We hire out and run welding equipment in shipyards, and we pay for its repairs. Welders still crawl into hull cells for short fillet welds. We want a portable six-axis collaborative welding arm on a magnetic carrier for that work.

1. Quantity 3,000 a year, at no more than €14,000 each without controller, welding supply and wire feeder.
2. Reach 500 mm, measured to the wrist face with the tool pointing down. Payload 3 kg, torch and mounting included, with its centre of gravity up to 100 mm in front of the wrist face.
3. Repeat a position within ±0.1 mm.
4. Two people carry it: 20 kg at most without free cables, on a footprint within 450 by 300 mm.
5. It holds to level, primed steel deck while working. It also comes off its carrier and fits our benches: four M6 and two 5 mm pins, all on a 110 mm circle.
6. Wrist face to ISO 9409-1-50-4-M6, with an eight-pin M8 socket giving 24 V. The last axis turns without end, for our cleaning heads.
7. It takes our stock torch (26 mm barrel) and shock sensor (70 mm across, four M4 on 52 mm towards the wrist, four M5 on 56 mm towards the torch).
8. It runs from our control box: 48 V DC, 300 W at most. When that supply is cut, every joint stops and holds.
9. It works beside people, so it must feel contact at the tool.
10. Welding current finds no path through the arm.
11. IP54, among spatter and grinding dust. No cable runs along the outside between base and wrist.
12. Our depot changes one failed joint with hand tools and keeps its neighbours.
13. The maker should be an established robot or machine builder, with its own machining, sheet metal, welding and assembly, and regular suppliers of castings, forgings, extrusions, mouldings, gears, bearings, electronics and surface treatment.

---

**What the joints have to carry**

1. I take the worst pose as everything stretched level. The links are 243.55 and 213.2 mm long. The payload then lies up to √(85.35² + 192.1²) = 210 mm past the first wrist axis, so 667 mm from the shoulder.
   - Shoulder: the payload gives 3 × 9.81 × 0.667 = 19.6 N m. I estimate the link masses, put at their outer ends, as 3.44 kg at 244 mm, 2.31 kg at 457 mm and 1.07 kg at 583 mm. They add 24.7 N m, for a total of 44.3 N m.
   - Elbow: 20.9 N m by the same reckoning.
   - First wrist: 7.5 N m.
   - Base: no weight on a level deck, only acceleration.

**Six closed joints in three sizes**

2. Each joint is a closed module with its own motor, gear, brake and board. Motors in the base with belts to the wrist would make the arm lighter, but one failed belt would open the whole arm, and the depot has to change one joint and keep its neighbours.

3. One size throughout would save tooling. However, the large gear and motor weigh 766 g against 289 g for the small ones. Three of them in the wrist add 1.43 kg at 457 mm or more, which is 6.4 N m. The shoulder would then need 50.7 N m, and it has 48. So there are two large joints, one medium and three small.

4. Each joint has a frameless motor and a 101:1 strain wave gear, bought as a unit with its crossed roller bearing. At 70% efficiency:

| Joint | Needs | Motor gives | Gear's average rating |
|---|---|---|---|
| Shoulder | 44.3 N m | 0.68 × 101 × 0.7 = 48 | 51 |
| Elbow | 20.9 N m | 0.38 × 101 × 0.7 = 27 | 27 |
| Wrists | 7.5 N m | 0.13 × 101 × 0.7 = 9.2 | 8.9 |

   A planetary gear would be cheaper, but its backlash counts against ±0.1 mm at 667 mm. A 19-bit encoder reads each output; one step is 2π × 667 / 524,288 = 0.008 mm there.

**Stopping when the supply goes**

5. A spring lifts a pin into a four-spoked wheel on the motor shaft. A solenoid holds the pin clear while there is power, at (12 × 0.3)² / 24 = 0.54 W. A friction brake that opens electrically would need a coil strong enough to pull back its full clamping spring.

6. A rigid catch would shock the gear, so the wheel slips between a wave spring and a snap ring. A chosen shim sets the slip:

| Joint | Slips at | Gear's momentary rating |
|---|---|---|
| Base | 35 to 49 N m | 143 |
| Shoulder | 70 to 100 N m | 143 |
| Elbow | 35 to 49 N m | 71 |
| Wrists | 14 to 17.5 N m | 25 |

   The cost is some sag: a quarter turn of the wheel is 0.9° at the joint.

**Housings, tubes and seams**

7. The price settles the housings. Six per arm make 18,000 a year, so they are die-cast in A380 and machined only where other parts fit. Milling them from solid would mean three deep rooms cut from three sides. Base and shoulder share one casting, and so do wrists 1 and 3. Wrist 2 has a port 18.7 mm longer and needs its own, which makes four housing castings.

8. The straight links are turned from 6061-T6. The upper tube is 66 mm outside and 56 mm inside. At 100 N m it sees 100,000 × 33 / 448,700 = 7.4 MPa, so stiffness and thread length set its wall. The elbow bend is die-cast, because it tapers through a quarter turn.

9. A spigot enters a collar at every seam and is held by radial screws: eight M4, eight M3 or six M3 by size. Axial screws would need a flange outside the barrel. A rubber band covers the screws. At turning seams it rides on a PTFE ring.

10. Lids are moulded in flame-retardant PC-ABS, with three screws and a foam gasket each. They open every drive board without parting a seam.

**Wires inside, and one axis without end**

11. The 48 V wires and a data pair, twisted together, run from board to board through the hollow shafts and tubes. Grommets and clips on both sides of each of the first five joints keep its twist away from the crimps. The last joint has a slip ring with four circuits. The wires and the fuse at the base are rated 6 A, which is 48 × 6 = 288 W.

**Standing on the deck**

12. The carrier is a 12 mm aluminium plate, 330 by 250 mm. The same plate in steel would add 4.4 kg and bring the product to 20.8 kg, over the limit.

13. Four switchable 680 N magnets stand 166 mm from the middle. At a friction of 0.18 they resist turning with 4 × 680 × 0.166 × 0.18 = 81 N m. With a third of the pull lost to paint and thin plate, 54 N m is left, and a large joint's peak of 56 N m would turn the carrier. So the base's drive is limited to 40 N m, and its brake has the elbow's softer spring and slips by 49. The cost is that the base starts and stops more slowly. Against tipping, one pair of magnets at 202 mm from the other gives 2 × 680 × 0.202 = 275 N m, or 183 with a third of the pull lost, against the 100 by which the shoulder's brake slips.

**Keeping the welding current out**

14. A 20 mm phenolic spacer parts foot and plate. Each is screwed to its own inserts in it, and the foot's screws end 9 mm above the plate. At the wrist, a 3 mm phenolic disc, insulating sleeves and a ceramic pin part the torch mount from the flange. The thinnest point is the sleeve wall, at 1.15 mm.

**Feeling contact**

15. A 7075-T6 disc with four beams and strain gauges sits behind the tool flange. Gauges and amplifier are ranged for 60 N and 10 N m, because the full payload's 29.4 N would use up a range of 30 N. If the wrist brakes slip at 17.5 N m, two opposite beams take 17.5 / 0.0315 = 556 N each. Over a 3 mm lever that gives 556 × 3 / 10.1 = 165 MPa, well inside the alloy's yield strength of about 500 MPa.

**Making**

- Die-cast, then machined: housings and elbow bend.
- Turned: foot, tubes, output flanges, shafts, rotor hubs, bearing caps, brake pins, tool flange and tool housing.
- Milled: carrier plate, torch adapter and torch holder.
- Stamped: brake wheels and mounting plates. Moulded: lids and bands. Die-cut: gaskets.
- Turned from phenolic: spacer and torch insulator.
- Bought: gears, motors, bearings, encoders, solenoids, magnets, slip ring, distance sensors, connectors, shock sensor and torch.

**Assembly and service**

1. Bond the stator in its housing. Fit the rear bearing, its cap and the shaft, then the brake pin and the rotor set, with the shaft's free end backed so that no press force crosses the balls.
2. Fit gear, cam, front bearing and output flange from below; then plate, encoders and board from the lid side.
3. Fit magnets, handles and base board to the plate, then spacer and foot.
4. Build upwards, joint by joint. A 2.5 mm pin clocks each seam; then come screws and band.
5. Plug the drive boards, close the lids and mount the torch.
6. To change a joint, open the lids beside it, free the bus, slide off the bands, take off any PTFE ring under them and undo the seam screws. For the shoulder joint, open the elbow's seam too, to reach a plug.

**Check against the brief**

One change called for below, to the base board, is still missing from the model that follows; it holds up its release.

- **1. Volume and price:** not costed; the arm has to be priced at 3,000 a year and set against the €14,000 before release. Die-casting, shared housings and bought gear units serve the price.
- **2. Reach:** met, 542 mm from the shoulder axis to the last axis with the tool down. **Payload:** met on continuous torque at elbow and wrist, with 27 against 20.9 N m and 8.9 against 7.5. Not yet shown at the shoulder: 48 against 44.3 N m leaves 8%, on estimated link masses and gear efficiency. Both have to be measured; if they use up the 8%, the shoulder needs a stronger motor. The output bearings' tilting ratings are still to be confirmed. Any pull from the torch hose uses up this margin.
- **3. Repeatability:** to be tested.
- **4. Mass:** met, about 16.4 kg, partly estimated. **Footprint:** met, 390 by 250 mm over the handles.
- **5. Hold on primed deck:** to be tested; paint and thin plate weaken magnets. With a third of their pull lost, 81 N m becomes 54, still above the base drive's 40 N m and the 49 by which its brake slips. The thinnest primed deck has to be measured; if it holds less than 49 N m, the base can turn the carrier, and both must be set lower. **Bench pattern:** met by the foot. **Fit on the bench:** missed. The base board, with fuse and chopper, stays on the carrier, so each bench needs one of its own in a recess. The board, 68 mm across, must move into the foot's 80 mm bore, below the clip where the bus begins to twist; how it clears the arm cable and lets the sensor leads unplug has to be worked out. Two earth screws with their ring terminals are 2.5 mm high and would keep the foot from lying flat, so they sit in slots 3 mm deep in its underside.
- **6. Wrist face, socket, endless last axis:** met, with four M6 and a 6 mm pin hole on 50 mm round a 31.5 mm recess, an eight-pin M8 socket fed with 24 V by the tool board, and the slip ring.
- **7. Torch and shock sensor:** met, with a 26 mm clamp, four M4 on 52 mm in the adapter and four M5 on 56 mm through the holder's disc.
- **8. Supply:** 48 V met; 300 W to be tested. At peak torque and full speed, base and shoulder alone could ask for (40 + 56) × 3.14 / 0.7 = 431 W. So the drives' software, which the model doesn't include, has to share what boards, sensors and tool leave of the fuse's 288 W, and slow the move together when they reach it. **Stop and hold:** to be tested. The joint can sag by up to 0.9° before the pin catches.
- **9. Contact:** to be tested. The sensor's range leaves 60 − 29.4 = 30.6 N for contact at full payload, and some 40 N with the torch kit, at about 2 kg. The wide range makes the reading coarser, so the lightest contact it feels has to be tested.
- **10. Insulation:** metal crosses the barriers only as insulated wires and, at the wrist, sleeved screws; the voltage is to be tested.
- **11. IP54:** to be tested. **Cables:** met between base and wrist.
- **12. Joint change:** met with hand tools. The stator is bonded in, so a burnt motor costs its housing too. Crimped contacts must be drawn from their plug before the bus leaves a hollow shaft.
- **13. Maker:** the work fits such a builder, with machining, sheet metal and assembly in its own shops and castings, mouldings, gears, bearings, electronics and surface treatment from its regular suppliers. Motors, solenoids, magnets and slip ring lie outside that list, so their suppliers have to be settled with the builder, which is still to be chosen.

design.py (build123d, millimetres) builds the pieces and their assembly, and ends with product, the parts list, where each made piece names the folder of its shop programs. Its other words: bodies: what moves as one, the first standing still; joins: how the copies of a body hold; joints: a tree, each at 0 in the pose drawn; stops: copies that meet at the end of a range; couples: gears, screws, belts and cables; followers: pushed along until they touch; springs: their two ends; cables: drawn only; order: each copy with the way it comes from, and how far; show: about six seconds of the product at work; stands: false if it is held, hung or bolted down; mounted: what a wall, door or bench holds; yearly: how many are made in a year; spec: the ratings, loads, sizes and flows of such a product; drives: what moves each axis; tools: tool points with their payload; harnesses: wires and cables with their ends, holds and runs, cut to length. Part 1 of 4:

FILE: design.py
"""Six-axis collaborative welding arm, 3 kg and 500 mm, on a magnetic carrier plate."""

import math
from collections import defaultdict
from dataclasses import dataclass
from functools import cache

from build123d import *


# ---------------------------------------------------------------- axes
SHOULDER_HIGH = 151.85
UPPER_ARM = 243.55
FOREARM = 213.2
WRIST_ASIDE = 131.05  # J5 from J1
WRIST_STEP = 85.35  # J6 from J4
TOOL_REACH = 92.1  # tool face from J5
UPPER_ASIDE = 120  # upper tube from J1
FOREARM_BACK = 93  # forearm tube from upper tube
WRIST_SPAN = WRIST_ASIDE - UPPER_ASIDE + FOREARM_BACK
POSE = (49, 28.5, 70.5, 40, -83, 41)  # J1 to J6
TRAVEL = (360, 360, 160, 360, 360, None)  # each way; J6 is endless; the elbow module turns 360 too, but its links meet beyond 160
RATIO, EFFICIENCY = 101, 0.7  # flexspline held, circular spline driven

# ---------------------------------------------------------------- threads and fits
PITCH = {2: 0.4, 2.5: 0.45, 3: 0.5, 4: 0.7, 5: 0.8, 6: 1}
CLEAR = {2: 2.4, 2.5: 2.9, 3: 3.4, 4: 4.5, 5: 5.5, 6: 6.6}
COUNTERBORE = {2.5: 5, 3: 6, 4: 7.5, 5: 9.5, 6: 11}
CAP_HEAD = {2: (3.8, 1.5), 2.5: (4.5, 2), 3: (5.5, 2.5), 4: (7, 3), 5: (8.5, 4), 6: (10, 5)}  # ISO 4762: head, key
BUTTON_HEAD = {3: (5.7, 1.65, 2), 4: (7.6, 2.2, 2.5), 5: (9.5, 2.75, 3), 6: (10.5, 3.3, 4)}  # ISO 7380: head, height, key
SUNK_HEAD = {2.5: (4.7, 1.5), 3: (5.6, 1.65), 4: (7.5, 2.2)}  # DIN 965, hexalobular: head, height
BEARINGS = {"MR128": (8, 12, 3.5, 9.4), "6700": (10, 15, 4, 11.8), "6701": (12, 18, 4, 14.2),  # bore, outside, width, inner ring
            "6801": (12, 21, 5, 14.9), "6802": (15, 24, 5, 17.9), "6803": (17, 26, 5, 19.9), "6804": (20, 32, 7, 23.8)}
LEAD = 0.4  # lead-in chamfer
DRILL_POINT = 118
SLIP = 0.02  # play a side at pilots and bonded seats
CLOSE = 0.004  # play a side at the gear unit's two pilots and at bearing rings that slide; the wave generator runs within 0.02 all told
TIGHT, DOWEL_TIGHT, RING_TIGHT, PLASTIC_TIGHT = 0.015, 0.01, 0.02, 0.05  # interference a side at press fits: shafts, dowels, encoder rings (H7/s6), plastic parts
FLOAT = 0.008  # play a side round a guide bearing's outer ring (G7)
JOURNAL = 0.004  # k5 under an input bearing, a side; only that ring is tight
KEY_D, KEY_LONG, DOWEL_PLAY = 2.5, 6, 0.02  # the locating pins, and a pin's play in the hole or slot that it enters
SLOT_PLAY = 0.5  # a pin's play along a radial slot

# ---------------------------------------------------------------- all joint modules
SEAM_GAP = 0.5  # between a collar and the housing that turns against it
BAND_DEEP, BAND_PROUD = 1.5, 0.2
BAND_STRETCH, BAND_RIB = 0.016, 1.2  # share by which a band is stretched on its collar; the rib by which it grips beside a wear ring
SEAL_SQUEEZE, SEAL_LEAD, SEAL_LEAD_ANGLE = 0.4, 0.8, 20  # a lip on its shaft; the shaft's lead-in, which starts well inside the lip
NECK_UNDER = 0.2  # ports and tube flares lie this much under the barrel's radius
WEAR_THICK, WEAR_GAP = 0.5, 2  # PTFE strip, and the degrees between its ends
SEAM_SINK, CAP_SINK = 0.25, 0.1  # countersunk heads under a collar's crown, which sinks their edges too, and under a bearing cap's face
SPIGOT_OVER = 2  # tube spigots and cast bores reach this far past the collar
KEY_BACK, KEY_OUT, KEY_SLOT = 1.8, 2, 3.5  # a seam's locating pin: behind the shoulder, out of the spigot, and its slot's depth
WALL, WALL_DRAFT = 2.3, 1.3  # housing at the lid seam
SLEEVE_WALL, STATOR_LEDGE, HUB_WALL, BEARING_LIP = 2.5, 1.2, 2.3, 1.5
CAP_THICK, CAP_LIP, CAP_RIM, CAP_RIB, CAP_SCREW = 2.2, 1, 3.7, (5, 2.5), (2.5, 8)  # bearing cap; the ribs that its screws go into, wide and high
POST_ANGLES, POST_WIDE, RIB_WIDE = (60, 180, 300), 6, 5.5  # the columns that carry plate, board and lid
PIN_ANGLE, LEADS_ANGLE = 120, 240  # brake pin; motor and encoder leads
PORT_DRAFT, CAST_STOCK = 1.5, 0.5  # the port's core; what machining takes off a casting
LID_WALL, LID_DRAFT, LID_CROWN = 2, 1, 1.2
BEAD_OUT, BEAD_HIGH = 1.2, 2.6
BEAD_LAP, BEAD_PLAY = (-0.2, 1.8), 0.1  # the bead pilots on the barrel: its lap over the port and opposite it, and its play
RECESS_D, RECESS_FLOOR = 6.6, 1.6
LID_WASHER = (3.2, 6, 0.5)  # seals a lid screw
GASKET_THICK, GASKET_SHUT, GASKET_WIDE = 2, 1.3, 2.5  # self-adhesive closed-cell EPDM foam
HAT_THICK, CUP_WALL = 2, 0.4  # flexspline
PILOT_DEEP = 2.5  # the circular spline in its flange
PRELOAD_HIGH, PRELOAD_WAVE = 1, (2, 0.25, 3, 1, 20)  # the wave washer under the front bearing's floating outer ring; under 1000 MPa
TUBE_WALL, TUBE_COLLAR, TUBE_PITCH, NUT_THICK = 1.5, (1.2, 0.7), 0.5, 2  # wire tube: its collar out and high; the nut on its end
MAGNET_OVER = 1  # rotor past each end of the stack
WAVE_HIGH, WAVE_PRESS, WHEEL_THICK, CLIP_THICK, CLIP_DEEP = 2.4, 0.2, 1, 1.2, 0.5  # slipping brake wheel; its spring is squeezed about 1.1
SHIM_THICK, SHIM_SET = 0.5, (0.3, 0.7, 0.05)  # between spring and wheel; chosen from, to and in steps of, each step 5% of the slip torque
TEETH, SPOKE_ROOT, SPOKE_TIP = 4, 6, 2  # tapered spokes, which spring as they strike the pin
PIN_D, PIN_HEAD_D, PIN_HEAD_HIGH, PIN_LONG, PIN_STROKE, PIN_BOSS = 4, 9, 2, 15, 2, 8.5
SPRING_D, SPRING_WIRE, SPRING_COILS, SPRING_FREE, SPRING_FITTED = 3.6, 0.25, 7, 10, 5.5  # 0.32 N with the pin in the wheel, 0.58 N with it clear
SOLENOID_D, SOLENOID_HIGH, SOLENOID_THREAD, SOLENOID_PITCH = 10, 20, 6, 0.5
SOLENOID_OHMS, SOLENOID_HOLD, SOLENOID_LEADS, ARMATURE = 24, 0.3, 18.5, (5, 5, 16)  # its coil, the duty that holds, its leads' height; the armature across, from and to
RING_THICK, READ_GAP, HEAD_THICK, HEAD_LONG, HEAD_SCREWS = 2, 0.5, 2.5, 11, 8  # encoders
READER_ANGLES = (0, 180)  # the mean of two opposed heads is free of any shift of ring or board
MOUNT_THICK, BOARD_STANDOFF, BOARD_THICK = 2, 8, 1.6
NOTCH_DEEP, BUS_NOTCH, LEADS_NOTCH, SOLENOID_NOTCH = 6, 9, 17, 12  # wire ways past plate and board
TORQUE_ARM, TORQUE_FORK = (10, 0.6), 6.6  # on the slip ring: width and thickness, and its slot
GROMMET_LIP, GROMMET_BORE, LEAD_TAB = 0.7, 2, 2
STUD_LONG, STANDOFF_FLATS, POST_HOLE = 6, 5.5, 3.2

# Sockets on the boards as x, y, turn; those of the drive board spread with the stator's radius
DRIVE_SOCKETS = {"J1": (-1, 12, 0), "J2": (14.5, -5, 90), "J3": (-3, -13.5, 0), "J4": (-18, 8, 90), "J5": (-17, -9, 90)}  # bus by the axis, bus by the port, motor, brake, encoder
TOOL_SOCKETS = {"J1": (-13, 0, 90), "J2": (11, 0, 90), "J3": (0, 7, 0)}  # bus, tool socket, strain gauges
BASE_SOCKETS = {"J1": (-13, 0, 90), "J2": (2, 4, 90), "J4": (13, -6, 90), "J5": (-7, -9, 0), "J6": (1, -9, 0)}  # bus in, bus out, three sensor leads


@dataclass(frozen=True)
class Module:
    """One size of joint. Its axis is z, with the lid up; the side port points along x, and the two axes cross at the origin."""

    name: str
    r: float  # barrel
    rim: float  # z of the output end
    band: float  # length of the collar under a band
    socket_r: float  # bore of that collar
    seam_screw: tuple  # thread, length, count
    seam: float  # z and slope of the lid seam
    slope: float
    top: float  # z, tilt and edge radius of the lid's top
    tilt: float
    edge: float
    mouth_r: float
    gear: int  # frame size: pitch circle in tenths of an inch
    gear_r: float
    seat: float  # z of the bulkhead's face
    bulkhead: float
    gear_screw: tuple  # thread, length, count, radius
    spline_r: float
    spline_wide: float
    flange_screw: tuple  # thread, length, radius
    front: str  # input bearings
    rear: str
    cam_bore: float
    seal: tuple  # shaft, outside, width
    cap_pilot_r: float  # bearing cap
    cap_screw_r: float
    guide: str  # the bearing at the wire tube's top
    stator_r: float
    air_r: float
    stack_z: float
    stack: float
    coil: float  # end winding
    rotor_bore: float
    wheel_bore: float
    wave: tuple  # the nested wave spring under the brake wheel: width, thickness, waves, turns, newtons
    slip_nm: tuple  # each brake is greased with MoS2 paste (friction 0.08), run in, and shimmed to slip between these, at the joint
    post_r: float
    board_r: float
    lid_standoff: float
    motor_nm: float
    amps: float
    gear_nm: tuple  # the gear's ratings: largest average, repeated peak, momentary
    peak_nm: float
    speed: float

    rated_nm = property(lambda m: min(round(m.motor_nm * RATIO * EFFICIENCY), m.gear_nm[0]))
    collar_r = property(lambda m: m.r - BAND_DEEP)
    neck_r = property(lambda m: m.r - NECK_UNDER)
    shoulder_z = property(lambda m: m.rim - SEAM_GAP)
    spigot_z = property(lambda m: m.shoulder_z - m.band + SEAM_GAP)
    spline_z = property(lambda m: m.rim + 2)
    race_z = property(lambda m: m.spline_z + m.spline_wide)
    tooth_r = property(lambda m: round(m.gear * 1.27, 1))
    front_z = property(lambda m: m.spline_z - BEARINGS[m.front][2])
    relief_z = property(lambda m: m.front_z - PRELOAD_HIGH)
    rear_z = property(lambda m: m.seat + m.seal[2] + CAP_LIP)
    lip_z = property(lambda m: m.rear_z + BEARINGS[m.rear][2])
    floor_z = property(lambda m: m.seat + m.bulkhead)
    core_x = property(lambda m: round(math.sqrt((m.r - 0.8) ** 2 - (m.socket_r - 3.5) ** 2)))
    hub_bore = property(lambda m: BEARINGS[m.rear][0] - 2)
    stack_top = property(lambda m: m.stack_z + m.stack)
    coil_r = property(lambda m: m.stator_r - 2.2)
    wheel_z = property(lambda m: m.stack_top + m.coil + 2)
    wave_bore = property(lambda m: m.wheel_bore + 0.4)
    wave_z = property(lambda m: m.wheel_z - SHIM_THICK - WAVE_HIGH)
    shim = property(lambda m: (m.wheel_bore, round(m.wave_bore + 2 * m.wave[0]), SHIM_THICK))
    pin_r = property(lambda m: m.stator_r + 3.5)
    pin_z = property(lambda m: m.wheel_z - 0.5 - PIN_HEAD_HIGH)
    spring_z = property(lambda m: m.pin_z - PIN_LONG - SPRING_FITTED)
    ring_z = property(lambda m: m.wheel_z + 3.5)
    ring_r = property(lambda m: m.wheel_bore / 2 + 5)
    mount_z = property(lambda m: m.ring_z + RING_THICK + READ_GAP + HEAD_THICK)
    mount_r = property(lambda m: m.board_r + 0.25)
    board_z = property(lambda m: m.mount_z + MOUNT_THICK + BOARD_STANDOFF)
    tube_thread = property(lambda m: BEARINGS[m.guide][0])
    tube_d = property(lambda m: m.tube_thread + 1)
    tube_bore = property(lambda m: m.tube_d - 2 * TUBE_WALL)
    tube_top = property(lambda m: m.board_z - HEAD_THICK - READ_GAP)
    guide_z = property(lambda m: m.mount_z + (MOUNT_THICK - BEARINGS[m.guide][2]) / 2)
    guide_top = property(lambda m: m.guide_z + BEARINGS[m.guide][2])
    reader_r = property(lambda m: m.ring_r - 4)
    boss_z = property(lambda m: m.board_z + BOARD_THICK + m.lid_standoff)

    def socket(self, ref):
        x, y, turn = DRIVE_SOCKETS[ref]
        spread = self.stator_r / 20
        return x * spread, y * spread, turn

    def wall_r(self, z):
        """Inside of the barrel on the lid side."""
        return self.r - WALL - (self.seam + self.r * tan(self.slope) - z) * tan(WALL_DRAFT)


LARGE = Module(
    "Large", r=45, rim=-56, band=10.5, socket_r=40.5, seam_screw=(4, 10, 8), seam=30, slope=22, top=57, tilt=4, edge=10,
    mouth_r=42.5, gear=17, gear_r=40, seat=-29, bulkhead=6, gear_screw=(3, 25, 12, 37), spline_r=30, spline_wide=6.5, flange_screw=(4, 12, 26),
    front="6803", rear="6804", cam_bore=19, seal=(24, 30, 4), cap_pilot_r=17.5, cap_screw_r=22, guide="6701", stator_r=30, air_r=21.5, stack_z=-13.5, stack=14, coil=3.5,
    rotor_bore=33, wheel_bore=22, wave=(4.8, 0.35, 3, 5, 400), slip_nm=(70, 100), post_r=37, board_r=41.4, lid_standoff=22,
    motor_nm=0.68, amps=5.7, gear_nm=(51, 70, 143), peak_nm=56, speed=180)
MEDIUM = Module(
    "Medium", r=38, rim=-46, band=7.5, socket_r=34, seam_screw=(3, 8, 8), seam=25, slope=17, top=57, tilt=0, edge=10,
    mouth_r=35.5, gear=17, gear_r=35, seat=-23, bulkhead=5.5, gear_screw=(2.5, 20, 12, 32.4), spline_r=27.5, spline_wide=6, flange_screw=(3, 10, 24.6),
    front="6802", rear="6803", cam_bore=17, seal=(20, 26, 3), cap_pilot_r=14.5, cap_screw_r=18.5, guide="6700", stator_r=25, air_r=17.5, stack_z=-10, stack=12, coil=3.5,
    rotor_bore=26, wheel_bore=22, wave=(4.8, 0.3, 3, 4, 200), slip_nm=(35, 49), post_r=30.5, board_r=34.7, lid_standoff=22,
    motor_nm=0.38, amps=3.2, gear_nm=(27, 37, 71), peak_nm=28, speed=180)
SMALL = Module(
    "Small", r=31.5, rim=-43, band=7.5, socket_r=27.5, seam_screw=(3, 8, 6), seam=28.5, slope=12, top=45, tilt=4, edge=7,
    mouth_r=29, gear=11, gear_r=28.5, seat=-22, bulkhead=5, gear_screw=(2.5, 16, 6, 25.5), spline_r=20, spline_wide=7, flange_screw=(2.5, 10, 17),
    front="6801", rear="6802", cam_bore=14, seal=(18, 24, 3), cap_pilot_r=13.5, cap_screw_r=16.5, guide="MR128", stator_r=20, air_r=12.75, stack_z=-7.5, stack=8, coil=3.5,
    rotor_bore=17, wheel_bore=18, wave=(3.3, 0.2, 3, 5, 95), slip_nm=(14, 17.5), post_r=24.5, board_r=28.3, lid_standoff=12,
    motor_nm=0.13, amps=2.2, gear_nm=(8.9, 11, 25), peak_nm=11, speed=360)
BASE_WAVE, BASE_SLIP_NM, BASE_PEAK_NM = MEDIUM.wave, MEDIUM.slip_nm, 40  # J1 holds no weight; its drive is limited, and its brake slips before the carrier's magnets do

# From a housing's axis to the band on its port
SHOULDER_PORT = UPPER_ASIDE + LARGE.shoulder_z - LARGE.band
ELBOW_PORT = 45.5
WRIST_PORT = WRIST_STEP + SMALL.shoulder_z - SMALL.band
LONG_PORT = WRIST_SPAN + SMALL.shoulder_z - SMALL.band
LID_PADS = ((28, 0.6, 35), (11, 1.1, 46))  # a broad pad and a rib under the screw, on the long side of the elbow lid: wide, proud, top

# ---------------------------------------------------------------- links
FOOT_R, FOOT_BORE_R, FOOT_SKIRT, FOOT_CONE = 64, 40, 19, 78
FOOT_HIGH = SHOULDER_HIGH + LARGE.shoulder_z
FOOT_BOLT_R, FOOT_PAD, FOOT_POCKET = 55, 24, 15  # four M6 on 110
DOWEL_D, DOWEL_DEEP = 5, 6
INSERT_D, INSERT_PITCH, INSERT_LONG, PLATE_BOLT_START = 8, 1, 10, 25  # foot and plate are screwed to inserts of their own in the spacer, so no metal bridges it
CABLE_D, CABLE_Z, CABLE_HOLE, CABLE_GRIP = 8, 14, 12, 10
SADDLE, SADDLE_R, SADDLE_SCREWS, SADDLE_BITE = (7, 22, 6), 45.5, 15, 0.5  # clamps the arm cable's jacket inside the foot
SADDLE_POCKET = (20, 28, 4.5)  # long, wide, corner
GRIP_SQUEEZE = 0.6  # a rubber cable grip is this much larger than its hole
EARTH_R, EARTH_ANGLES = 43.5, {"earth": 20, "screen": 215}  # their screws, on spots that are masked in anodising
EARTH_WIDE, EARTH_DEEP = 8, 3  # slots that sink these screws and their ring terminals into the foot's underside
UPPER_TUBE = (33, 28, 14.5, 7.5)  # radius, bore's radius, the two flares
FOREARM_TUBE = (27, 21.5, 7, 7)
BEND_UP = FOREARM_BACK + MEDIUM.shoulder_z - MEDIUM.band
BEND_OUT, BEND_WALL = 44, 4.6
WIRE_CLIP, WIRE_CLIP_HIGH, WIRE_CLIP_IN = 10, 4, 35  # holds the bus in a tube: its pad, its eye off the wall, its place from the far shoulder, in a finger's reach
PAIR_OFF, PAIR_AHEAD = 7, 27  # the plug pair at a tube's far end: off the wall, and ahead of the clip that carries it
FOOT_CLIP_ANGLE = 90

# ---------------------------------------------------------------- tool end; z = 0 is the tool face
TOOL_R, TOOL_THICK = 31.5, 9
ISO_BOLT_R, ISO_RECESS, ISO_DEEP, ISO_PIN = 25, 31.5, 6, 6  # ISO 9409-1-50-4-M6
TOOL_TOP = TOOL_REACH + SMALL.shoulder_z
SENSOR_R, SENSOR_HUB_R, SENSOR_RING_R, SENSOR_THICK, SENSOR_SINK = 27.5, 12, 19.5, 6, 1
SENSOR_BEAM, SENSOR_WINDOW, SENSOR_BOLT_R, SENSOR_HUB_BOLT_R, SENSOR_BORE = 3, 6, 23.5, 8, 6
SENSOR_RELIEF, SENSOR_PILOT_R, SENSOR_PILOT_HIGH = 1.5, 5, 2  # under hub and beams; the hub's pilot in the housing
HUB_KEY, RING_KEY = (9, 30), (SENSOR_BOLT_R, 180)  # radius and angle of the pins that clock the sensor
SKIRT_SEAL, SKIRT_GAP = 1.5, 1  # foam between flange and housing, free and shut
SENSOR_SUNK = 2.6  # its screws' heads
SENSOR_Z = TOOL_THICK - SENSOR_SINK
TOOL_FLOOR = (SENSOR_Z + SENSOR_THICK + 1.5, SENSOR_Z + SENSOR_THICK + 6)
TOOL_BOARD_R, TOOL_POST_R, TOOL_STANDOFF, GAUGE_HOLE = 25.5, 21, 5, 8
GAUGE_R = (SENSOR_HUB_R + SENSOR_RING_R) / 2
SOCKET_Z, SOCKET_FLAT, SOCKET_FLAT_WIDE = 33, 30, 13

# ---------------------------------------------------------------- torch kit, below the tool face; -y is its front
ADAPTER_R, ADAPTER_HIGH, ADAPTER_FRONT = 34, 56, 46
ADAPTER_BORE, ADAPTER_LAND, PLUG_DOWN = 24, 11, 34
ADAPTER_SCREWS_IN, ADAPTER_SIDE_SCREW = 6, (-36, -49)
INSULATOR, INSULATOR_PILOT = 3, 3  # keeps the welding current out of the wrist
SLEEVE_D, SLEEVE_COLLAR, SLEEVE_THICK, ISO_PIN_LONG, ISO_PIN_OUT = 8.5, 14, 2, 16, 5  # insulating sleeves and ceramic pin
KIT_DOWEL, SHOCK_DOWEL, DISC_DOWEL, TORCH_KEY_R = (4, 10), (18, 90), (28, 22.5), 16  # size; radius and angle of each
TOOL_PLUG, SHOCK_PLUG = (8, 12, 20, 16), (12, 21, 22, 20)  # thread, body, height, outlet
SHOCK_R, SHOCK_RING, SHOCK_OUT_R, SHOCK_OUT = 35, 27, 33, 18
SHOCK_BOLT_R, DISC_BOLT_R, DISC_PILOT = 26, 28, 40
DISC_R, DISC_THICK, DISC_GAP, DISC_SLOT, DISC_NOTCH = 34, 17, 1.2, 2, (14, 5)
HOLDER_WIDE, HOLDER_THICK, HOLDER_LONG, HOLDER_LEAN, HOLDER_SCREWS, HOLDER_AHEAD = 24, 20, 85, 35, 13, 5
HOLDER_POCKET = (15, 36, 8, 44)  # wide, long, deep, its middle above the clamp
CLAMP_FLATS, CLAMP_SLIT, CLAMP_SCREW_DOWN, CLAMP_LAND = 44, 2, 17.5, 7
TORCH_D, TORCH_NUT_D, TORCH_NUT, HOSE_D = 26, 36, 26, 17
TORCH_BODY, NECK_D, NECK_STRAIGHT, NECK_BEND_R, NECK_BEND, NOZZLE_D, NOZZLE_LONG = 50, 15, 45, 70, 22, 21, 55

# ---------------------------------------------------------------- carrier
PLATE_WIDE, PLATE_DEEP, PLATE_THICK, PLATE_CORNER = 330, 250, 12, 3
HAND_NOTCH = (42, 70, 5)  # deep, long, corner
MAGNET_AT, MAGNET_D, MAGNET_LONG, MAGNET_SCREWS, MAGNET_FLANGE = (131.5, 101), 40, 19, 55, 7
MAGNET_DISC_R, MAGNET_EAR_R, MAGNET_EARS, MAGNET_STUD_R = 21, 13.5, 40, 17
KNOB_R, KNOB_HIGH = 21, 17
SPARE_HOLES = ((-27.5, -111, 7), (27.5, -111, 7), (-84, -72, 4))  # x, y, diameter
HANDLE_X, HANDLE_SPAN, HANDLE_D, HANDLE_RISE, HANDLE_CRANK, HANDLE_ARM, HANDLE_R = 158.5, 84, 8, 33, 68, 35, 12
WASHER_D, WASHER_THICK = 12, 1
SPACER_HIGH, SPACER_BORE_R = 20, 47
LEAD_D, LEAD_Z, LEAD_HOLE, LEAD_ANGLES = 3.2, 7, 6, (261, 271, 350)  # sensor leads, and their holes in the spacer
BRACKET_X, BRACKET_WIDE, BRACKET_Y, BRACKET_THICK = 107, 29, (-31, 20), 8
WEB_Y, WEB_HIGH, WEB_SCREWS, WEB_SCREW_Z, BRACKET_SCREWS_Y = (-12, -6), 23, 18, 15, (-22, 8)
POST_HIGH, UNIT_HIGH, UNIT_SCREWS, UNIT_SCREW_Y = 21, 14, 16, 1
SIDE_UNIT, SIDE_UNIT_AT, SIDE_UNIT_TURN, SIDE_SCREWS = (38, 18, 14), (-99, 38), 20, 28
BASE_BOARD_R, BASE_POST_R, BASE_STANDOFF = 34, 29, 5
PLATE_TOP = MAGNET_LONG
BASE_Z = PLATE_TOP + SPACER_HIGH
INLINE_AT, INLINE_WAY = (-118, -4, 94), (-95, 19, 85)  # the arm cable's connector
HOOD_WIDE, HOOD_LONG, GLAND_D, GLAND_LONG = 23, 43, 24, 22
GLAND_RING = (18, 22, 1.8)
FERRITE_WIDE, FERRITE_LONG, FERRITE_GAP = 24, 31, 7
WRAP_D, WRAP_LONG, TIE_WIDE = 18, 55, 4.5  # the tied end of the controller cable's spatter sleeve

UP = (Align.CENTER, Align.CENTER, Align.MIN)
DOWN = (Align.CENTER, Align.CENTER, Align.MAX)
ALONG_X = Rot(0, 90, 0)  # lays z along x
FLIP = Rot(180, 0, 0)
HALF_TURN = Rot(0, 0, 180)


# ================================================================ helpers
def sin(angle):
    return math.sin(math.radians(angle))


def cos(angle):
    return math.cos(math.radians(angle))


def tan(angle):
    return math.tan(math.radians(angle))


def polar(r, angle, z=0):
    return Rot(0, 0, angle) * Pos(r, 0, z)


def circle_of(count, r, z=0, start=None):
    """Places on a bolt circle, half a step off x unless a start is given."""
    return [polar(r, (180 / count if start is None else start) + k * 360 / count, z) for k in range(count)]


def posts(r, z):
    return [polar(r, angle, z) for angle in POST_ANGLES]


def half_section(points):
    """The sketch of a round piece, from corners (r, z) or (r, z, fillet)."""
    with BuildSketch(Plane.XZ.rotated((0, 0, 180))) as sketch:
        Polygon(*[p[:2] for p in points], align=None)
        for r, z, radius in (p for p in points if len(p) == 3):
            fillet(sketch.vertices().sort_by_distance((r, z, 0))[0], radius)
    return sketch.sketch


def ring_section(inner, outer, z0, z1):
    return half_section([(inner, z0), (outer, z0), (outer, z1), (inner, z1)])


def turned_section(outside, inside):
    """The sketch between two profiles, both listed from the bottom up."""
    return half_section(outside + inside[::-1])


@dataclass(frozen=True)
class Drilled:
    """A hole. Its place is the mouth, with z out of the metal."""

    place: Location
    d: float
    depth: float
    kind: str = "plain"  # or pointed, through, flat, reamed, tapped, tapped through
    sink: float = 0
    fine: float = 0

    pitch = property(lambda h: h.fine or PITCH[h.d])
    core_depth = property(lambda h: h.depth + 3 * h.pitch)


def counterbored(place, thread, sunk, thick):
    return [Drilled(place, COUNTERBORE[thread], sunk, "flat"), Drilled(place, CLEAR[thread], thick, "through")]


def sunk_hole(place, thread, sunk, thick):
    """Takes the whole 90 degree cone of a countersunk head, whose top then lies this far under the face."""
    return Drilled(place, CLEAR[thread], thick, "through", thread + 2 * (SUNK_HEAD[thread][1] + sunk))


def hole_tools(holes):
    """What these holes take out of a piece."""
    tools = []
    for h in holes:
        r = h.d / 2
        wall = [(h.sink / 2, 0.01), (h.sink / 2, 0), (r, r - h.sink / 2)] if h.sink else [(r, 0.01)]
        wall.append((r, -h.depth))
        if h.kind == "tapped":
            wall += [(r - h.pitch / 2, -h.depth), (r - h.pitch / 2, -h.core_depth)]
        point = r / tan(DRILL_POINT / 2) if h.kind == "pointed" else 0
        with BuildPart() as tool:
            revolve(half_section([(0, 0.01), *wall, (0, wall[-1][1] - point)]), Axis.Z)
        tools.append(h.place * tool.part.solid())
    return tools


def seam_places(m, r, end):
    """Radial places round a seam. end: the collar's end face, with z out of the collar."""
    return [end * p * ALONG_X for p in circle_of(m.seam_screw[2], r, -m.band / 2)]


def collar_holes(m, end):
    return [sunk_hole(p, m.seam_screw[0], SEAM_SINK, m.collar_r - m.socket_r + 0.3) for p in seam_places(m, m.collar_r, end)]


def key_place(m, end, sunk=0):
    """The radial pin that clocks a seam; it stands on the end's x."""
    return end * Pos(m.socket_r - SLIP - sunk, 0, -KEY_BACK) * ALONG_X


def pin_seat(place, d=KEY_D, deep=KEY_LONG / 2):
    """The hole that a dowel is pressed into."""
    return Drilled(place, d - 2 * DOWEL_TIGHT, deep, "reamed")


def pin_hole(place, d=KEY_D, deep=KEY_LONG / 2):
    """The hole that its free end enters."""
    return Drilled(place, d + DOWEL_PLAY, deep + 0.5, "reamed")


def pin_slot(d=KEY_D, deep=KEY_LONG / 2):
    """The same as a slot along x, beside a close pilot: the pilot centres, and the pin only clocks."""
    with BuildPart() as slot:
        with BuildSketch():
            SlotOverall(d + SLOT_PLAY, d + DOWEL_PLAY)
        extrude(amount=deep + 0.5)
    return slot.part


def spigot_holes(m, end, bore_r=0):
    thread, length, _ = m.seam_screw
    wall = m.socket_r - bore_r
    hole = (wall + 0.5, "tapped through") if wall < length + 1 else (length - (m.collar_r - m.socket_r) + SEAM_SINK + 1.2, "tapped")
    return [Drilled(p, thread, *hole) for p in seam_places(m, m.socket_r - SLIP, end)] + [pin_seat(key_place(m, end), deep=KEY_LONG - KEY_OUT)]


def collar_bore(m, end=0, over=0):
    """The machined bore of a collar whose end face is at z = end, from the bottom up."""
    return [(m.socket_r, end - m.band - over), (m.socket_r, end - LEAD), (m.socket_r + LEAD, end)]


def collar_tool(m):
    with BuildPart() as tool:
        revolve(half_section([(0, -m.band - SPIGOT_OVER), *collar_bore(m, over=SPIGOT_OVER), (0, 0)]), Axis.Z)
    return tool.part


def key_slot(m):
    with BuildPart() as tool:
        with Locations((m.socket_r, 0)):
            Box(8, KEY_D + DOWEL_PLAY, 2 * KEY_SLOT)
    return tool.part


# ================================================================ housings and lids
def seam_plane(m, above=0):
    return Plane((0, 0, m.seam + above / cos(m.slope)), x_dir=(cos(m.slope), 0, sin(m.slope)), z_dir=(-sin(m.slope), 0, cos(m.slope)))


def port_end(m, port):
    return ALONG_X * Pos(0, 0, port + m.band)


def port_neck(m, port):
    """The side port, lofted from its round end into the barrel through a blend that widens toward the flanks."""
    around, across = 32, 4
    crotch = min(port - m.r - 0.5, 0.16 * m.r)
    rings = [[] for _ in range(across + 3)]
    for k in range(around):
        angle = (k + 0.5) * 360 / around
        y, z = m.neck_r * sin(angle), m.neck_r * cos(angle)
        corner = Vector(math.sqrt(m.r**2 - y**2), y, z)
        blend = crotch + (0.3 * m.r - crotch) * sin(angle) ** 2
        turn = math.degrees(math.atan2(y, corner.X))
        turn += (math.copysign(90, y) - turn) * sin(angle) ** 4 / 2
        on_port = corner + Vector(blend, 0, 0)
        on_barrel = Vector((m.r - 0.15) * cos(turn), (m.r - 0.15) * sin(turn), z + blend * math.tanh(3 * cos(angle)) * 0.7)
        rings[0].append(Vector(port, y, z))
        for i in range(across + 1):
            u = i / across
            rings[i + 1].append(on_port * (1 - u) ** 2 + corner * 2 * u * (1 - u) + on_barrel * u**2)
        rings[-1].append(Vector(-5, 0.8 * on_barrel.Y, 0.8 * on_barrel.Z))
    wires = [Wire([Edge.make_spline(ring, periodic=True, parameters=list(range(around + 1)))]) for ring in rings]
    lofts = [face for run in (wires[:2], wires[1:-1], wires[-2:]) for face in Shell.make_loft(run).faces()]
    return Solid(Shell([Face(wires[0]), *lofts, Face(wires[-1])]))


def housing_skin(m, port, stock=0):
    """The outer body; with stock, as cast."""
    with BuildPart() as skin:
        revolve(ring_section(0, m.r, m.rim - stock, m.top + 10), Axis.Z)
        add(port_neck(m, port))
        split(bisect_by=seam_plane(m), keep=Keep.BOTTOM)
        Cylinder(m.post_r + POST_WIDE / 2, m.mount_z + 1, align=UP)  # the post on the low side may rise past the seam
        with Locations(ALONG_X * Pos(0, 0, port - 1)):
            Cylinder(m.collar_r + stock, m.band + 1 + stock, align=UP)
    return skin.part


def motor_room(m):
    """The cored room on the lid side, round the bearing hub, the stator sleeve, three posts and the brake pin's boss"""
    hub_r, hub_top = BEARINGS[m.rear][1] / 2 + HUB_WALL, m.lip_z + BEARING_LIP
    ledge_r, sleeve_r, top = m.stator_r - STATOR_LEDGE, m.stator_r + SLEEVE_WALL, m.top + 10
    with BuildPart() as room:
        revolve(half_section([
            (0, hub_top), (hub_r, hub_top), (hub_r + 0.4, m.floor_z, 1), (ledge_r - 0.5, m.floor_z, 1), (ledge_r, m.stack_z + 0.4),
            (m.stator_r - 0.8, m.stack_z + 0.4), (m.stator_r - 0.3, m.stack_top), (sleeve_r, m.stack_top), (sleeve_r + 0.6, m.floor_z, 0.8),
            (m.wall_r(m.floor_z), m.floor_z, 0.8), (m.wall_r(top), top), (0, top)]), Axis.Z)
        bosses = [(angle, m.post_r, POST_WIDE, m.mount_z + CAST_STOCK) for angle in POST_ANGLES] + [(PIN_ANGLE, m.stator_r + PIN_BOSS / 2 + 0.6, PIN_BOSS, m.stack_top)]
        bosses += [(angle, sleeve_r + 0.5, RIB_WIDE, m.stack_top - 1) for angle in POST_ANGLES]  # ribs tie the posts to the sleeve
        bosses += [(angle, hub_r - 1, CAP_RIB[0], m.floor_z + CAP_RIB[1]) for angle in POST_ANGLES]  # and the sleeve to the hub
        for angle, r, wide, z in bosses:
            with BuildSketch(polar(r + 10, angle, z)):
                SlotCenterToCenter(20, wide)
            extrude(amount=m.floor_z - z - 1, taper=-1, mode=Mode.SUBTRACT)
    return room.part


def port_room(m, port):
    """The cored room in the port, with the window that lets the wires through the barrel's wall"""
    end, inner = port + m.band + 1, m.core_x
    low, high = m.floor_z + 4, m.mount_z + 2.5
    with BuildPart() as room:
        with Locations(ALONG_X * Pos(0, 0, inner)):
            Cone(m.socket_r - 0.25 - (end - inner) * tan(PORT_DRAFT), m.socket_r - 0.25, end - inner, align=UP)
        Cylinder(m.r - 0.8, 4 * m.r, rotation=(0, 0, 180), mode=Mode.SUBTRACT)
        with BuildSketch(Plane.YZ.offset(m.r + 1)):
            with Locations((0, (low + high) / 2)):
                RectangleRounded(0.6 * m.r, high - low, 6)
        extrude(amount=m.stator_r + SLEEVE_WALL + 1.5 - m.r - 1, taper=8)
    return room.part


def gear_bores(m):
    """Mouth, gear seat, the cap's recess and pilot, bearing seat and lip, as (radius, z of the floor)"""
    _, outside, _, _ = BEARINGS[m.rear]
    return [(m.mouth_r, m.rim + 5), (m.gear_r, m.seat), (m.cap_screw_r + CAP_RIM + 0.2, m.seat + CAP_THICK), (m.cap_pilot_r, m.rear_z + 0.3),
            (outside / 2 + CLOSE, m.lip_z), (outside / 2 - 1.2, m.lip_z + BEARING_LIP + 0.5)]


def gear_holes(m):
    thread, _, count, r = m.gear_screw
    return ([Drilled(p * FLIP, thread, m.bulkhead + 1, "tapped through") for p in circle_of(count, r, m.seat)]
            + [Drilled(p * FLIP, CAP_SCREW[0], m.bulkhead + CAP_RIB[1] - CAP_THICK, "tapped through") for p in posts(m.cap_screw_r, m.seat + CAP_THICK)])


def lid_side_holes(m):
    return [Drilled(p, 3, 6, "tapped") for p in posts(m.post_r, m.mount_z)] + [
        Drilled(polar(m.pin_r, PIN_ANGLE, m.stack_top), PIN_D, m.stack_top - m.spring_z, "reamed")]


@cache
def make_housing(m, port):
    steps, z = [(0, m.rim)], m.rim
    for r, floor in gear_bores(m)[:-1]:
        steps += [(r + 0.3, z), (r, z + 0.3), (r, floor)]
        z = floor
    r, floor = gear_bores(m)[-1]
    with BuildPart() as housing:
        add(housing_skin(m, port))
        add(motor_room(m), mode=Mode.SUBTRACT)
        add(port_room(m, port), mode=Mode.SUBTRACT)
        revolve(half_section([*steps, (r, z), (r, floor), (0, floor)]), Axis.Z, mode=Mode.SUBTRACT)
        revolve(half_section([(0, m.stack_z), (m.stator_r, m.stack_z), (m.stator_r, m.stack_top - LEAD),
                              (m.stator_r + LEAD + 0.1, m.stack_top + 0.1), (0, m.stack_top + 0.1)]), Axis.Z, mode=Mode.SUBTRACT)
        revolve(ring_section(0, m.mount_r, m.mount_z, m.mount_z + 2 * CAST_STOCK), Axis.Z, mode=Mode.SUBTRACT)  # the mounting plate's seat on the posts
        add(port_end(m, port) * collar_tool(m), mode=Mode.SUBTRACT)
        add(port_end(m, port) * key_slot(m), mode=Mode.SUBTRACT)
        add(hole_tools(gear_holes(m) + lid_side_holes(m) + collar_holes(m, port_end(m, port))), mode=Mode.SUBTRACT)
    return housing.part


def lid_body(m, under=0):
    """The lid's crowned body, running on below the seam; with under, the room inside it."""
    crown_r = round(m.r**2 / (2 * LID_CROWN))
    low = m.seam - m.r * tan(m.slope) - 5
    with BuildPart() as body:
        revolve(half_section([(0, low), (m.r - under + (m.seam - low) * tan(LID_DRAFT), low),
                              (m.r - under - (m.top + 8 - m.seam) * tan(LID_DRAFT), m.top + 8), (0, m.top + 8)]), Axis.Z)
        with Locations(Pos(0, 0, m.top) * Rot(0, -m.tilt, 0) * Pos(0, 0, -crown_r) * Rot(90, 0, 0)):
            Sphere(crown_r - under, mode=Mode.INTERSECT)
        fillet(body.faces().filter_by(GeomType.SPHERE)[0].edges(), m.edge - under)
    return body.part


def lid_edge(m):
    """The plane of the bead's lower edge."""
    near, far = BEAD_LAP
    rise = tan(m.slope) + (far - near) / (2 * m.r)
    return Plane((0, 0, m.seam - (near + far) / 2), x_dir=(1, 0, rise), z_dir=(-rise, 0, 1))


def lid_skin(m):
    """The lid's outside, with its bead and screw recesses."""
    rim = seam_plane(m, GASKET_SHUT)
    with BuildPart() as skin:
        add(lid_body(m))
        for wide, proud, top in LID_PADS if m is MEDIUM else ():
            with BuildPart():
                face = [(m.r + proud + (m.seam - z) * tan(LID_DRAFT), z) for z in (0, top)]
                revolve(half_section([(m.r - 3, 0), *face, (m.r - 3, top + 3)]), Axis.Z)
                with BuildSketch(Pos(-m.r, 0)):
                    Rectangle(12, wide)
                extrude(amount=m.top, taper=1.5, mode=Mode.INTERSECT)
        for up, out in ((-4, BEAD_OUT + 0.1), (BEAD_HIGH / 2, BEAD_OUT - 0.1), (BEAD_HIGH - 0.6, BEAD_OUT - 0.45), (BEAD_HIGH + 0.6, -0.9)):
            with BuildSketch(Pos(0, 0, up) * rim.location):
                Ellipse((m.r + out) / cos(m.slope), m.r + out)
        loft(ruled=True)
        split(bisect_by=lid_edge(m), keep=Keep.TOP)
        with BuildSketch(*posts(m.post_r + 10, m.boss_z + RECESS_FLOOR)):  # each recess runs out through the lid's edge
            SlotCenterToCenter(20, RECESS_D)
        extrude(amount=15, taper=-2, mode=Mode.SUBTRACT)
    return skin.part


def lid_room(m):
    with BuildPart() as room:
        add(lid_body(m, LID_WALL))
        with BuildSketch(*posts(m.post_r + 10, m.boss_z)):  # screw bosses
            SlotCenterToCenter(20, RECESS_D + 3)
        extrude(amount=15, taper=-2, mode=Mode.SUBTRACT)
    return room.part


def lid_rebate(m):
    """Inside the bead: it holds the gasket, and its taper leads the lid onto the barrel"""
    with BuildPart() as rebate:
        for up, out in ((-4, BEAD_PLAY + 0.15), (0, BEAD_PLAY)):
            with BuildSketch(Pos(0, 0, up) * seam_plane(m, GASKET_SHUT).location):
                Ellipse((m.r + out) / cos(m.slope), m.r + out)
        loft(ruled=True)
    return rebate.part


def lid_holes(m):
    return [Drilled(p, CLEAR[3], RECESS_FLOOR + 0.01) for p in posts(m.post_r, m.boss_z + RECESS_FLOOR)]


@cache
def make_lid(m):
    with BuildPart() as lid:
        add(lid_skin(m))
        add(lid_room(m), mode=Mode.SUBTRACT)
        add(lid_rebate(m), mode=Mode.SUBTRACT)
        add(hole_tools(lid_holes(m)), mode=Mode.SUBTRACT)
    return lid.part


@cache
def make_gasket(m):
    inner = m.r - GASKET_WIDE
    with BuildPart() as gasket:
        with BuildSketch():
            Ellipse((inner + GASKET_WIDE) / cos(m.slope), inner + GASKET_WIDE)
            Ellipse(inner / cos(m.slope), inner, mode=Mode.SUBTRACT)
        extrude(amount=GASKET_THICK)
    return gasket.part


@cache
def make_band(m, turning):
    """At a turning seam the band lies on the wear ring, and grips the collar by a rib beside it."""
    grip, over, outer, wide = round(m.collar_r * (1 - BAND_STRETCH), 1), m.collar_r + WEAR_THICK, m.r + BAND_PROUD, m.band - 0.2
    inside = [(over, wide), (over, BAND_RIB), (grip, BAND_RIB)] if turning else [(grip, wide)]
    with BuildPart() as band:
        revolve(half_section([(grip, 0), (outer, 0, 0.5), (outer, wide, 0.5), *inside]), Axis.Z)
    return band.part


@cache
def make_wear_ring(m):
    with BuildPart() as ring:
        revolve(ring_section(m.collar_r, m.collar_r + WEAR_THICK, 0, m.band + SEAM_GAP - BAND_RIB - 0.15), Axis.Z, 360 - WEAR_GAP)
    return ring.part


# ================================================================ made pieces inside a joint
def flange_profiles(m):
    seat = BEARINGS[m.front][1] / 2 + CLOSE
    spigot, rim, top, tube = m.socket_r - SLIP, m.mouth_r - 0.3, m.spline_z + PILOT_DEEP, m.tube_d / 2
    return ([(spigot - LEAD, m.spigot_z), (spigot, m.spigot_z + LEAD), (spigot, m.shoulder_z), (rim, m.shoulder_z), (rim, top - LEAD), (rim - LEAD, top)],
            [(tube, m.spigot_z), (tube, m.relief_z - 0.3), (tube + 0.3, m.relief_z), (seat, m.relief_z), (seat, m.spline_z - LEAD), (seat + LEAD, m.spline_z),
             (m.spline_r, m.spline_z), (m.spline_r, top - LEAD), (m.spline_r + LEAD, top)])


def flange_end(m):
    return Pos(0, 0, m.shoulder_z) * HALF_TURN


def spline_key(m):
    """The pin that clocks the flange on the circular spline, between two screws."""
    return polar(m.flange_screw[2], 180 / m.seam_screw[2], m.spline_z)


def flange_jig_holes(m):
    return spigot_holes(m, flange_end(m)) + [pin_seat(spline_key(m))]


def flange_screw_z(m):
    return m.spline_z + 1.5 * m.flange_screw[0] - 0.5 - m.flange_screw[1]


def flange_holes(m):
    thread, _, r = m.flange_screw
    places = circle_of(m.seam_screw[2], r, m.spigot_z, start=0)
    return [h for p in places for h in counterbored(p * FLIP, thread, flange_screw_z(m) - m.spigot_z, m.spline_z - m.spigot_z)]


@cache
def make_output_flange(m):
    with BuildPart() as flange:
        revolve(turned_section(*flange_profiles(m)), Axis.Z)
        add(hole_tools(flange_holes(m) + flange_jig_holes(m)), mode=Mode.SUBTRACT)
    return flange.part


def cap_profiles(m):
    """Lies flush in the bulkhead; its nose clamps the rear bearing's outer ring, and its bore holds the shaft seal."""
    rim, pilot, seat, floor = m.cap_screw_r + CAP_RIM, m.cap_pilot_r - SLIP, m.seal[1] / 2, m.seal[2]
    top = floor + CAP_LIP
    return ([(rim, 0), (rim, CAP_THICK - 0.3), (rim - 0.3, CAP_THICK), (pilot, CAP_THICK), (pilot, top - LEAD), (pilot - LEAD, top)],
            [(seat + LEAD, 0), (seat, LEAD), (seat, floor), (seat - 1.5, floor), (seat - 1.5, top)])


def cap_holes(m):
    return [sunk_hole(p * FLIP, CAP_SCREW[0], CAP_SINK, CAP_THICK + 0.1) for p in posts(m.cap_screw_r, 0)]


@cache
def make_bearing_cap(m):
    with BuildPart() as cap:
        revolve(turned_section(*cap_profiles(m)), Axis.Z)
        add(hole_tools(cap_holes(m)), mode=Mode.SUBTRACT)
    return cap.part


def shaft_steps(m):
    """Front journal, cam seat, seal land, rear journal and hub seat, as (radius, from, to)."""
    return [(BEARINGS[m.front][0] / 2 + JOURNAL, m.front_z, m.spline_z), (m.cam_bore / 2 + TIGHT, m.spline_z, m.race_z + 2), (m.seal[0] / 2, m.race_z + 2, m.rear_z),
            (BEARINGS[m.rear][0] / 2 + JOURNAL, m.rear_z, m.lip_z - 0.3), (m.hub_bore / 2 + TIGHT, m.lip_z - 0.3, m.wheel_z)]


def shaft_profiles(m, stock=0):
    """The shaft enters its seal motor end first, so a cone at that end of the land opens the lip."""
    outside = []
    for k, (r, z0, z1) in enumerate(shaft_steps(m)):
        lead, angle = (SEAL_LEAD, SEAL_LEAD_ANGLE) if k == 2 else (0.3, 45)
        outside += [(r - 0.3, z0), (r + stock, z0 + 0.3 + stock)] if k <= 2 else [(r + stock, z0)]
        outside += [(r + stock, z1 - (lead + stock) / tan(angle)), (r - lead, z1)] if k >= 2 else [(r + stock, z1)]
    return outside, [(m.tube_d / 2 + 0.5, m.front_z), (m.tube_d / 2 + 0.5, m.wheel_z)]


@cache
def make_input_shaft(m):
    with BuildPart() as shaft:
        revolve(turned_section(*shaft_profiles(m)), Axis.Z)
    return shaft.part


def hub_profiles(m):
    """The nose clamps the rear bearing's inner ring; then come the seats of rotor, brake wheel and encoder ring."""
    rotor, wheel, bore, top = m.rotor_bore / 2 - SLIP, m.wheel_bore / 2 - 0.05, m.hub_bore / 2, m.ring_z + RING_THICK
    nose, collar, ring = BEARINGS[m.rear][3] / 2 - 0.2, max(rotor + 1.5, wheel + m.wave[0] + 0.3), m.wheel_bore / 2 - 1 + RING_TIGHT
    rotor_z, rotor_top = m.stack_z - MAGNET_OVER, m.stack_top + MAGNET_OVER
    start = [(rotor - LEAD, m.lip_z), (rotor, m.lip_z + LEAD)]
    if rotor > nose:
        start = [(nose, m.lip_z), (nose, rotor_z), (rotor - LEAD, rotor_z), (rotor, rotor_z + LEAD)]
    return ([*start, (rotor, rotor_top), (collar, rotor_top), (collar, m.wave_z), (wheel, m.wave_z), (wheel, m.ring_z - 0.3),
             (wheel - 0.3, m.ring_z), (ring, m.ring_z), (ring, top - 0.3), (ring - 0.3, top)],
            [(bore + LEAD, m.lip_z), (bore, m.lip_z + LEAD), (bore, top)])


def hub_groove(m):
    """DIN 471 groove: radius, from, to."""
    return m.wheel_bore / 2 - CLIP_DEEP, m.wheel_z + WHEEL_THICK - 0.1, m.wheel_z + WHEEL_THICK + CLIP_THICK


@cache
def make_rotor_hub(m):
    r, z0, z1 = hub_groove(m)
    with BuildPart() as hub:
        revolve(turned_section(*hub_profiles(m)), Axis.Z)
        revolve(ring_section(r, r + 1, z0, z1), Axis.Z, mode=Mode.SUBTRACT)
    return hub.part


@cache
def make_brake_wheel(m):
    root, tip = math.ceil(m.shim[1] / 2), min(m.stator_r + 2, m.post_r - POST_WIDE / 2 - 0.7)
    with BuildPart() as wheel:
        with BuildSketch() as star:
            Circle(root)
            with PolarLocations(0, TEETH):
                Polygon((root - 0.5, -SPOKE_ROOT / 2), (tip, -SPOKE_TIP / 2), (tip, SPOKE_TIP / 2), (root - 0.5, SPOKE_ROOT / 2), align=None)
            fillet(star.vertices().filter_by(lambda v: math.hypot(v.X, v.Y) < root + 0.1), 3)
            fillet(star.vertices().filter_by(lambda v: math.hypot(v.X, v.Y) > tip), 0.6)
            Circle(m.wheel_bore / 2, mode=Mode.SUBTRACT)
        extrude(amount=WHEEL_THICK)
    return wheel.part


def pin_profile(stock=0):
    shank, head = PIN_D / 2 - 0.025 + stock, PIN_HEAD_D / 2
    return [(shank - 0.2, -PIN_LONG), (shank, 0.2 - PIN_LONG), (shank, 0, 0.4), (head, 0), (head, PIN_HEAD_HIGH)]


@cache
def make_brake_pin():
    with BuildPart() as pin:
        revolve(half_section([(0, -PIN_LONG), *pin_profile(), (0, PIN_HEAD_HIGH)]), Axis.Z)
    return pin.part


@cache
def make_brake_spring():
    with BuildPart() as spring:
        revolve(ring_section(SPRING_D / 2 - SPRING_WIRE, SPRING_D / 2, 0, SPRING_FITTED), Axis.Z)
    return spring.part

def wire_tube_profiles(m):
    """Pressed into the flange up to a collar; at the top a shoulder, the guide bearing's journal and the nut's thread."""
    seat, body, journal, bore = m.tube_d / 2 + TIGHT, m.tube_d / 2, m.tube_thread / 2 - CLOSE, m.tube_bore / 2
    collar, collar_top = body + TUBE_COLLAR[0], m.relief_z + TUBE_COLLAR[1]
    return ([(seat - 0.3, m.spigot_z), (seat, m.spigot_z + 0.3), (seat, m.relief_z), (collar, m.relief_z), (collar, collar_top), (body, collar_top),
             (body, m.guide_z), (journal, m.guide_z), (journal, m.tube_top - 0.3), (journal - 0.3, m.tube_top)],
            [(bore + 0.3, m.spigot_z), (bore, m.spigot_z + 0.3), (bore, m.tube_top - 0.3), (bore + 0.3, m.tube_top)])


@cache
def make_wire_tube(m):
    with BuildPart() as tube:
        revolve(turned_section(*wire_tube_profiles(m)), Axis.Z)
    return tube.part


def notched_disc(m, notches):
    """Outline of plate and board; notches are (angle, width, depth)."""
    with BuildSketch() as disc:
        Circle(m.board_r)
        for angle, wide, deep in notches:
            with Locations(polar(m.board_r, angle)):
                RectangleRounded(2 * deep, wide, 2.5, mode=Mode.SUBTRACT)
        fillet(disc.vertices().filter_by(lambda v: abs(math.hypot(v.X, v.Y) - m.board_r) < 0.001), 1)
    return disc.sketch


WIRE_NOTCHES = [(0, BUS_NOTCH, NOTCH_DEEP), (LEADS_ANGLE, LEADS_NOTCH, NOTCH_DEEP + 1)]


def head_place(m, z=0):
    return polar(m.ring_r, LEADS_ANGLE, z)


HEAD_HOLES = [Pos(3, side * HEAD_SCREWS / 2) for side in (-1, 1)]


def mount_holes(m):
    return [Drilled(polar(m.pin_r, PIN_ANGLE, MOUNT_THICK), SOLENOID_THREAD, MOUNT_THICK, "tapped through", fine=SOLENOID_PITCH),
            Drilled(Pos(0, 0, MOUNT_THICK), BEARINGS[m.guide][1] + 2 * FLOAT, MOUNT_THICK, "reamed")]


def mount_blank(m):
    with BuildSketch() as blank:
        add(notched_disc(m, WIRE_NOTCHES))
        with Locations(*posts(m.post_r, 0)):
            Circle(POST_HOLE / 2, mode=Mode.SUBTRACT)
        with Locations(*[head_place(m) * p for p in HEAD_HOLES]):
            Circle(CLEAR[2] / 2, mode=Mode.SUBTRACT)
    return blank.sketch


@cache
def make_mounting_plate(m):
    with BuildPart() as plate:
        extrude(mount_blank(m), MOUNT_THICK)
        add(hole_tools(mount_holes(m)), mode=Mode.SUBTRACT)
    return plate.part


@cache
def make_drive_board(m):
    with BuildPart() as board:
        with BuildSketch():
            add(notched_disc(m, WIRE_NOTCHES + [(PIN_ANGLE, SOLENOID_NOTCH, m.board_r - m.pin_r + SOLENOID_NOTCH / 2)]))
            Circle(m.tube_d / 2, mode=Mode.SUBTRACT)
            with Locations(*posts(m.post_r, 0)):
                Circle(POST_HOLE / 2, mode=Mode.SUBTRACT)
        extrude(amount=BOARD_THICK)
    return board.part


# ================================================================ foot, tubes and elbow bend
def foot_profiles():
    neck = FOOT_HIGH - LARGE.band
    return ([(FOOT_R - 0.5, 0), (FOOT_R, 0.5), (FOOT_R, FOOT_SKIRT, 30), (LARGE.neck_r, FOOT_CONE, 30), (LARGE.neck_r, neck), (LARGE.collar_r, neck), (LARGE.collar_r, FOOT_HIGH)],
            [(FOOT_BORE_R + 0.5, 0), (FOOT_BORE_R, 0.5), (FOOT_BORE_R, neck), *collar_bore(LARGE, FOOT_HIGH)])


def dowel_places(z, start=90):
    """The pair under the spacer stands across the foot's pair, so that no steel bridges it."""
    return circle_of(2, FOOT_BOLT_R, z, start)


FOOT_END = Pos(0, 0, FOOT_HIGH) * HALF_TURN
CABLE_PLACE = polar(FOOT_R, 180, CABLE_Z) * ALONG_X
SADDLE_PLACE = Pos(-SADDLE_R, 0, CABLE_Z) * FLIP
SADDLE_HOLES = [Pos(0, side * SADDLE_SCREWS / 2) for side in (-1, 1)]


def saddle_pocket():
    with BuildSketch() as pocket:
        with Locations((-FOOT_BORE_R, 0)):
            RectangleRounded(*SADDLE_POCKET)
    return pocket.sketch


def foot_under_holes():
    return ([Drilled(p * FLIP, CLEAR[6], FOOT_PAD, "through") for p in circle_of(4, FOOT_BOLT_R)] + [Drilled(p * FLIP, DOWEL_D + 0.03, DOWEL_DEEP + 1.5, "reamed") for p in dowel_places(0)]
            + [Drilled(polar(EARTH_R, angle, EARTH_DEEP) * FLIP, 3, 7, "tapped") for angle in EARTH_ANGLES.values()] + [Drilled(SADDLE_PLACE * p, 3, 7.5, "tapped") for p in SADDLE_HOLES])


def foot_side_holes():
    return collar_holes(LARGE, FOOT_END) + [Drilled(CABLE_PLACE, CABLE_HOLE, CABLE_GRIP + 0.5, "pointed"), Drilled(CABLE_PLACE, CABLE_D + 0.2, FOOT_R - FOOT_BORE_R + 1, "through")]


@cache
def make_foot():
    with BuildPart() as foot:
        revolve(turned_section(*foot_profiles()), Axis.Z)
        with Locations(*circle_of(4, FOOT_BOLT_R, FOOT_PAD)):
            Cylinder(FOOT_POCKET / 2, FOOT_HIGH, align=UP, mode=Mode.SUBTRACT)
        extrude(saddle_pocket(), CABLE_Z, mode=Mode.SUBTRACT)
        with BuildSketch(*[polar(EARTH_R - 10, angle) for angle in EARTH_ANGLES.values()]):  # each slot runs out into the bore
            SlotCenterToCenter(20, EARTH_WIDE)
        extrude(amount=EARTH_DEEP, mode=Mode.SUBTRACT)
        add(FOOT_END * key_slot(LARGE), mode=Mode.SUBTRACT)
        add(hole_tools(foot_under_holes() + foot_side_holes()), mode=Mode.SUBTRACT)
    return foot.part


@dataclass(frozen=True)
class Link:
    """A tube between two collars; z = 0 is its lower shoulder."""

    lower: Module
    upper: Module
    long: float
    sizes: tuple
    twist: float  # between its two locating pins

    ends = property(lambda link: ((link.lower, Pos()), (link.upper, polar(0, link.twist, link.long) * FLIP)))


UPPER_LINK = Link(LARGE, MEDIUM, UPPER_ARM - SHOULDER_PORT - LARGE.band - ELBOW_PORT - MEDIUM.band, UPPER_TUBE, 0)
FOREARM_LINK = Link(SMALL, SMALL, FOREARM - BEND_OUT - WRIST_PORT - 2 * SMALL.band, FOREARM_TUBE, 180)


def tube_profiles(link):
    r, bore, *flares = link.sizes
    ends = []
    for m, flare in zip((link.lower, link.upper), flares):
        spigot, tip = m.socket_r - SLIP, SEAM_GAP - m.band - SPIGOT_OVER
        ends.append(([(spigot - LEAD, tip), (spigot, tip + LEAD), (spigot, 0), (m.neck_r, 0), (m.neck_r, 1.5, 1.5), (r, flare, 4)], [(bore + 0.5, tip), (bore, tip + 0.5)]))
    return tuple(low + [(p[0], link.long - p[1], *p[2:]) for p in high[::-1]] for low, high in zip(*ends))


def tube_holes(link):
    return [hole for m, end in link.ends for hole in spigot_holes(m, end, link.sizes[1])]


@cache
def make_tube(link):
    with BuildPart() as tube:
        revolve(turned_section(*tube_profiles(link)), Axis.Z)
        add(hole_tools(tube_holes(link)), mode=Mode.SUBTRACT)
    return tube.part


BEND_ENDS = ((MEDIUM, Pos(0, 0, BEND_UP + MEDIUM.band)), (SMALL, port_end(SMALL, BEND_OUT)))


def bend_body(under=0):
    """A quarter turn that tapers from the elbow's barrel to the forearm's band."""
    with BuildPart() as body:
        for angle in range(0, 91, 15):
            inner, outer = (Vector(BEND_OUT - (BEND_OUT + side * MEDIUM.neck_r) * cos(angle), 0, BEND_UP - (BEND_UP + side * SMALL.neck_r) * sin(angle)) for side in (-1, 1))
            across = inner - outer
            with BuildSketch(Plane((inner + outer) / 2, x_dir=across, z_dir=across.cross(Vector(0, 1, 0)))):
                with Locations(Rot(0, 0, 10)):
                    Circle(across.length / 2 - under)
        loft()
    return body.part


def bend_skin(stock=0):
    with BuildPart() as skin:
        add(bend_body())
        for m, end in BEND_ENDS:
            with Locations(end * Pos(0, 0, stock)):
                Cylinder(m.collar_r + stock, m.band + stock, align=DOWN)
    return skin.part


def bend_room(m, end):
    """What the straight core from one mouth leaves hollow"""
    mouth, deep = m.socket_r - 0.3, 80
    with BuildPart() as room:
        with Locations(end * Pos(0, 0, -m.band)):
            Cone(mouth - 0.7 - deep * tan(1.2), mouth - 0.7, deep, align=DOWN)
        add(bend_body(BEND_WALL), mode=Mode.INTERSECT)
        with Locations(end * Pos(0, 0, 1)):
            Cone(mouth - 0.4, mouth, m.band + 1, align=DOWN)
    return room.part


@cache
def make_elbow_bend():
    with BuildPart() as bend:
        add(bend_skin())
        for m, end in BEND_ENDS:
            add(bend_room(m, end), mode=Mode.SUBTRACT)
            add(end * collar_tool(m), mode=Mode.SUBTRACT)
            add(end * key_slot(m), mode=Mode.SUBTRACT)
            add(hole_tools(collar_holes(m, end)), mode=Mode.SUBTRACT)
    return bend.part
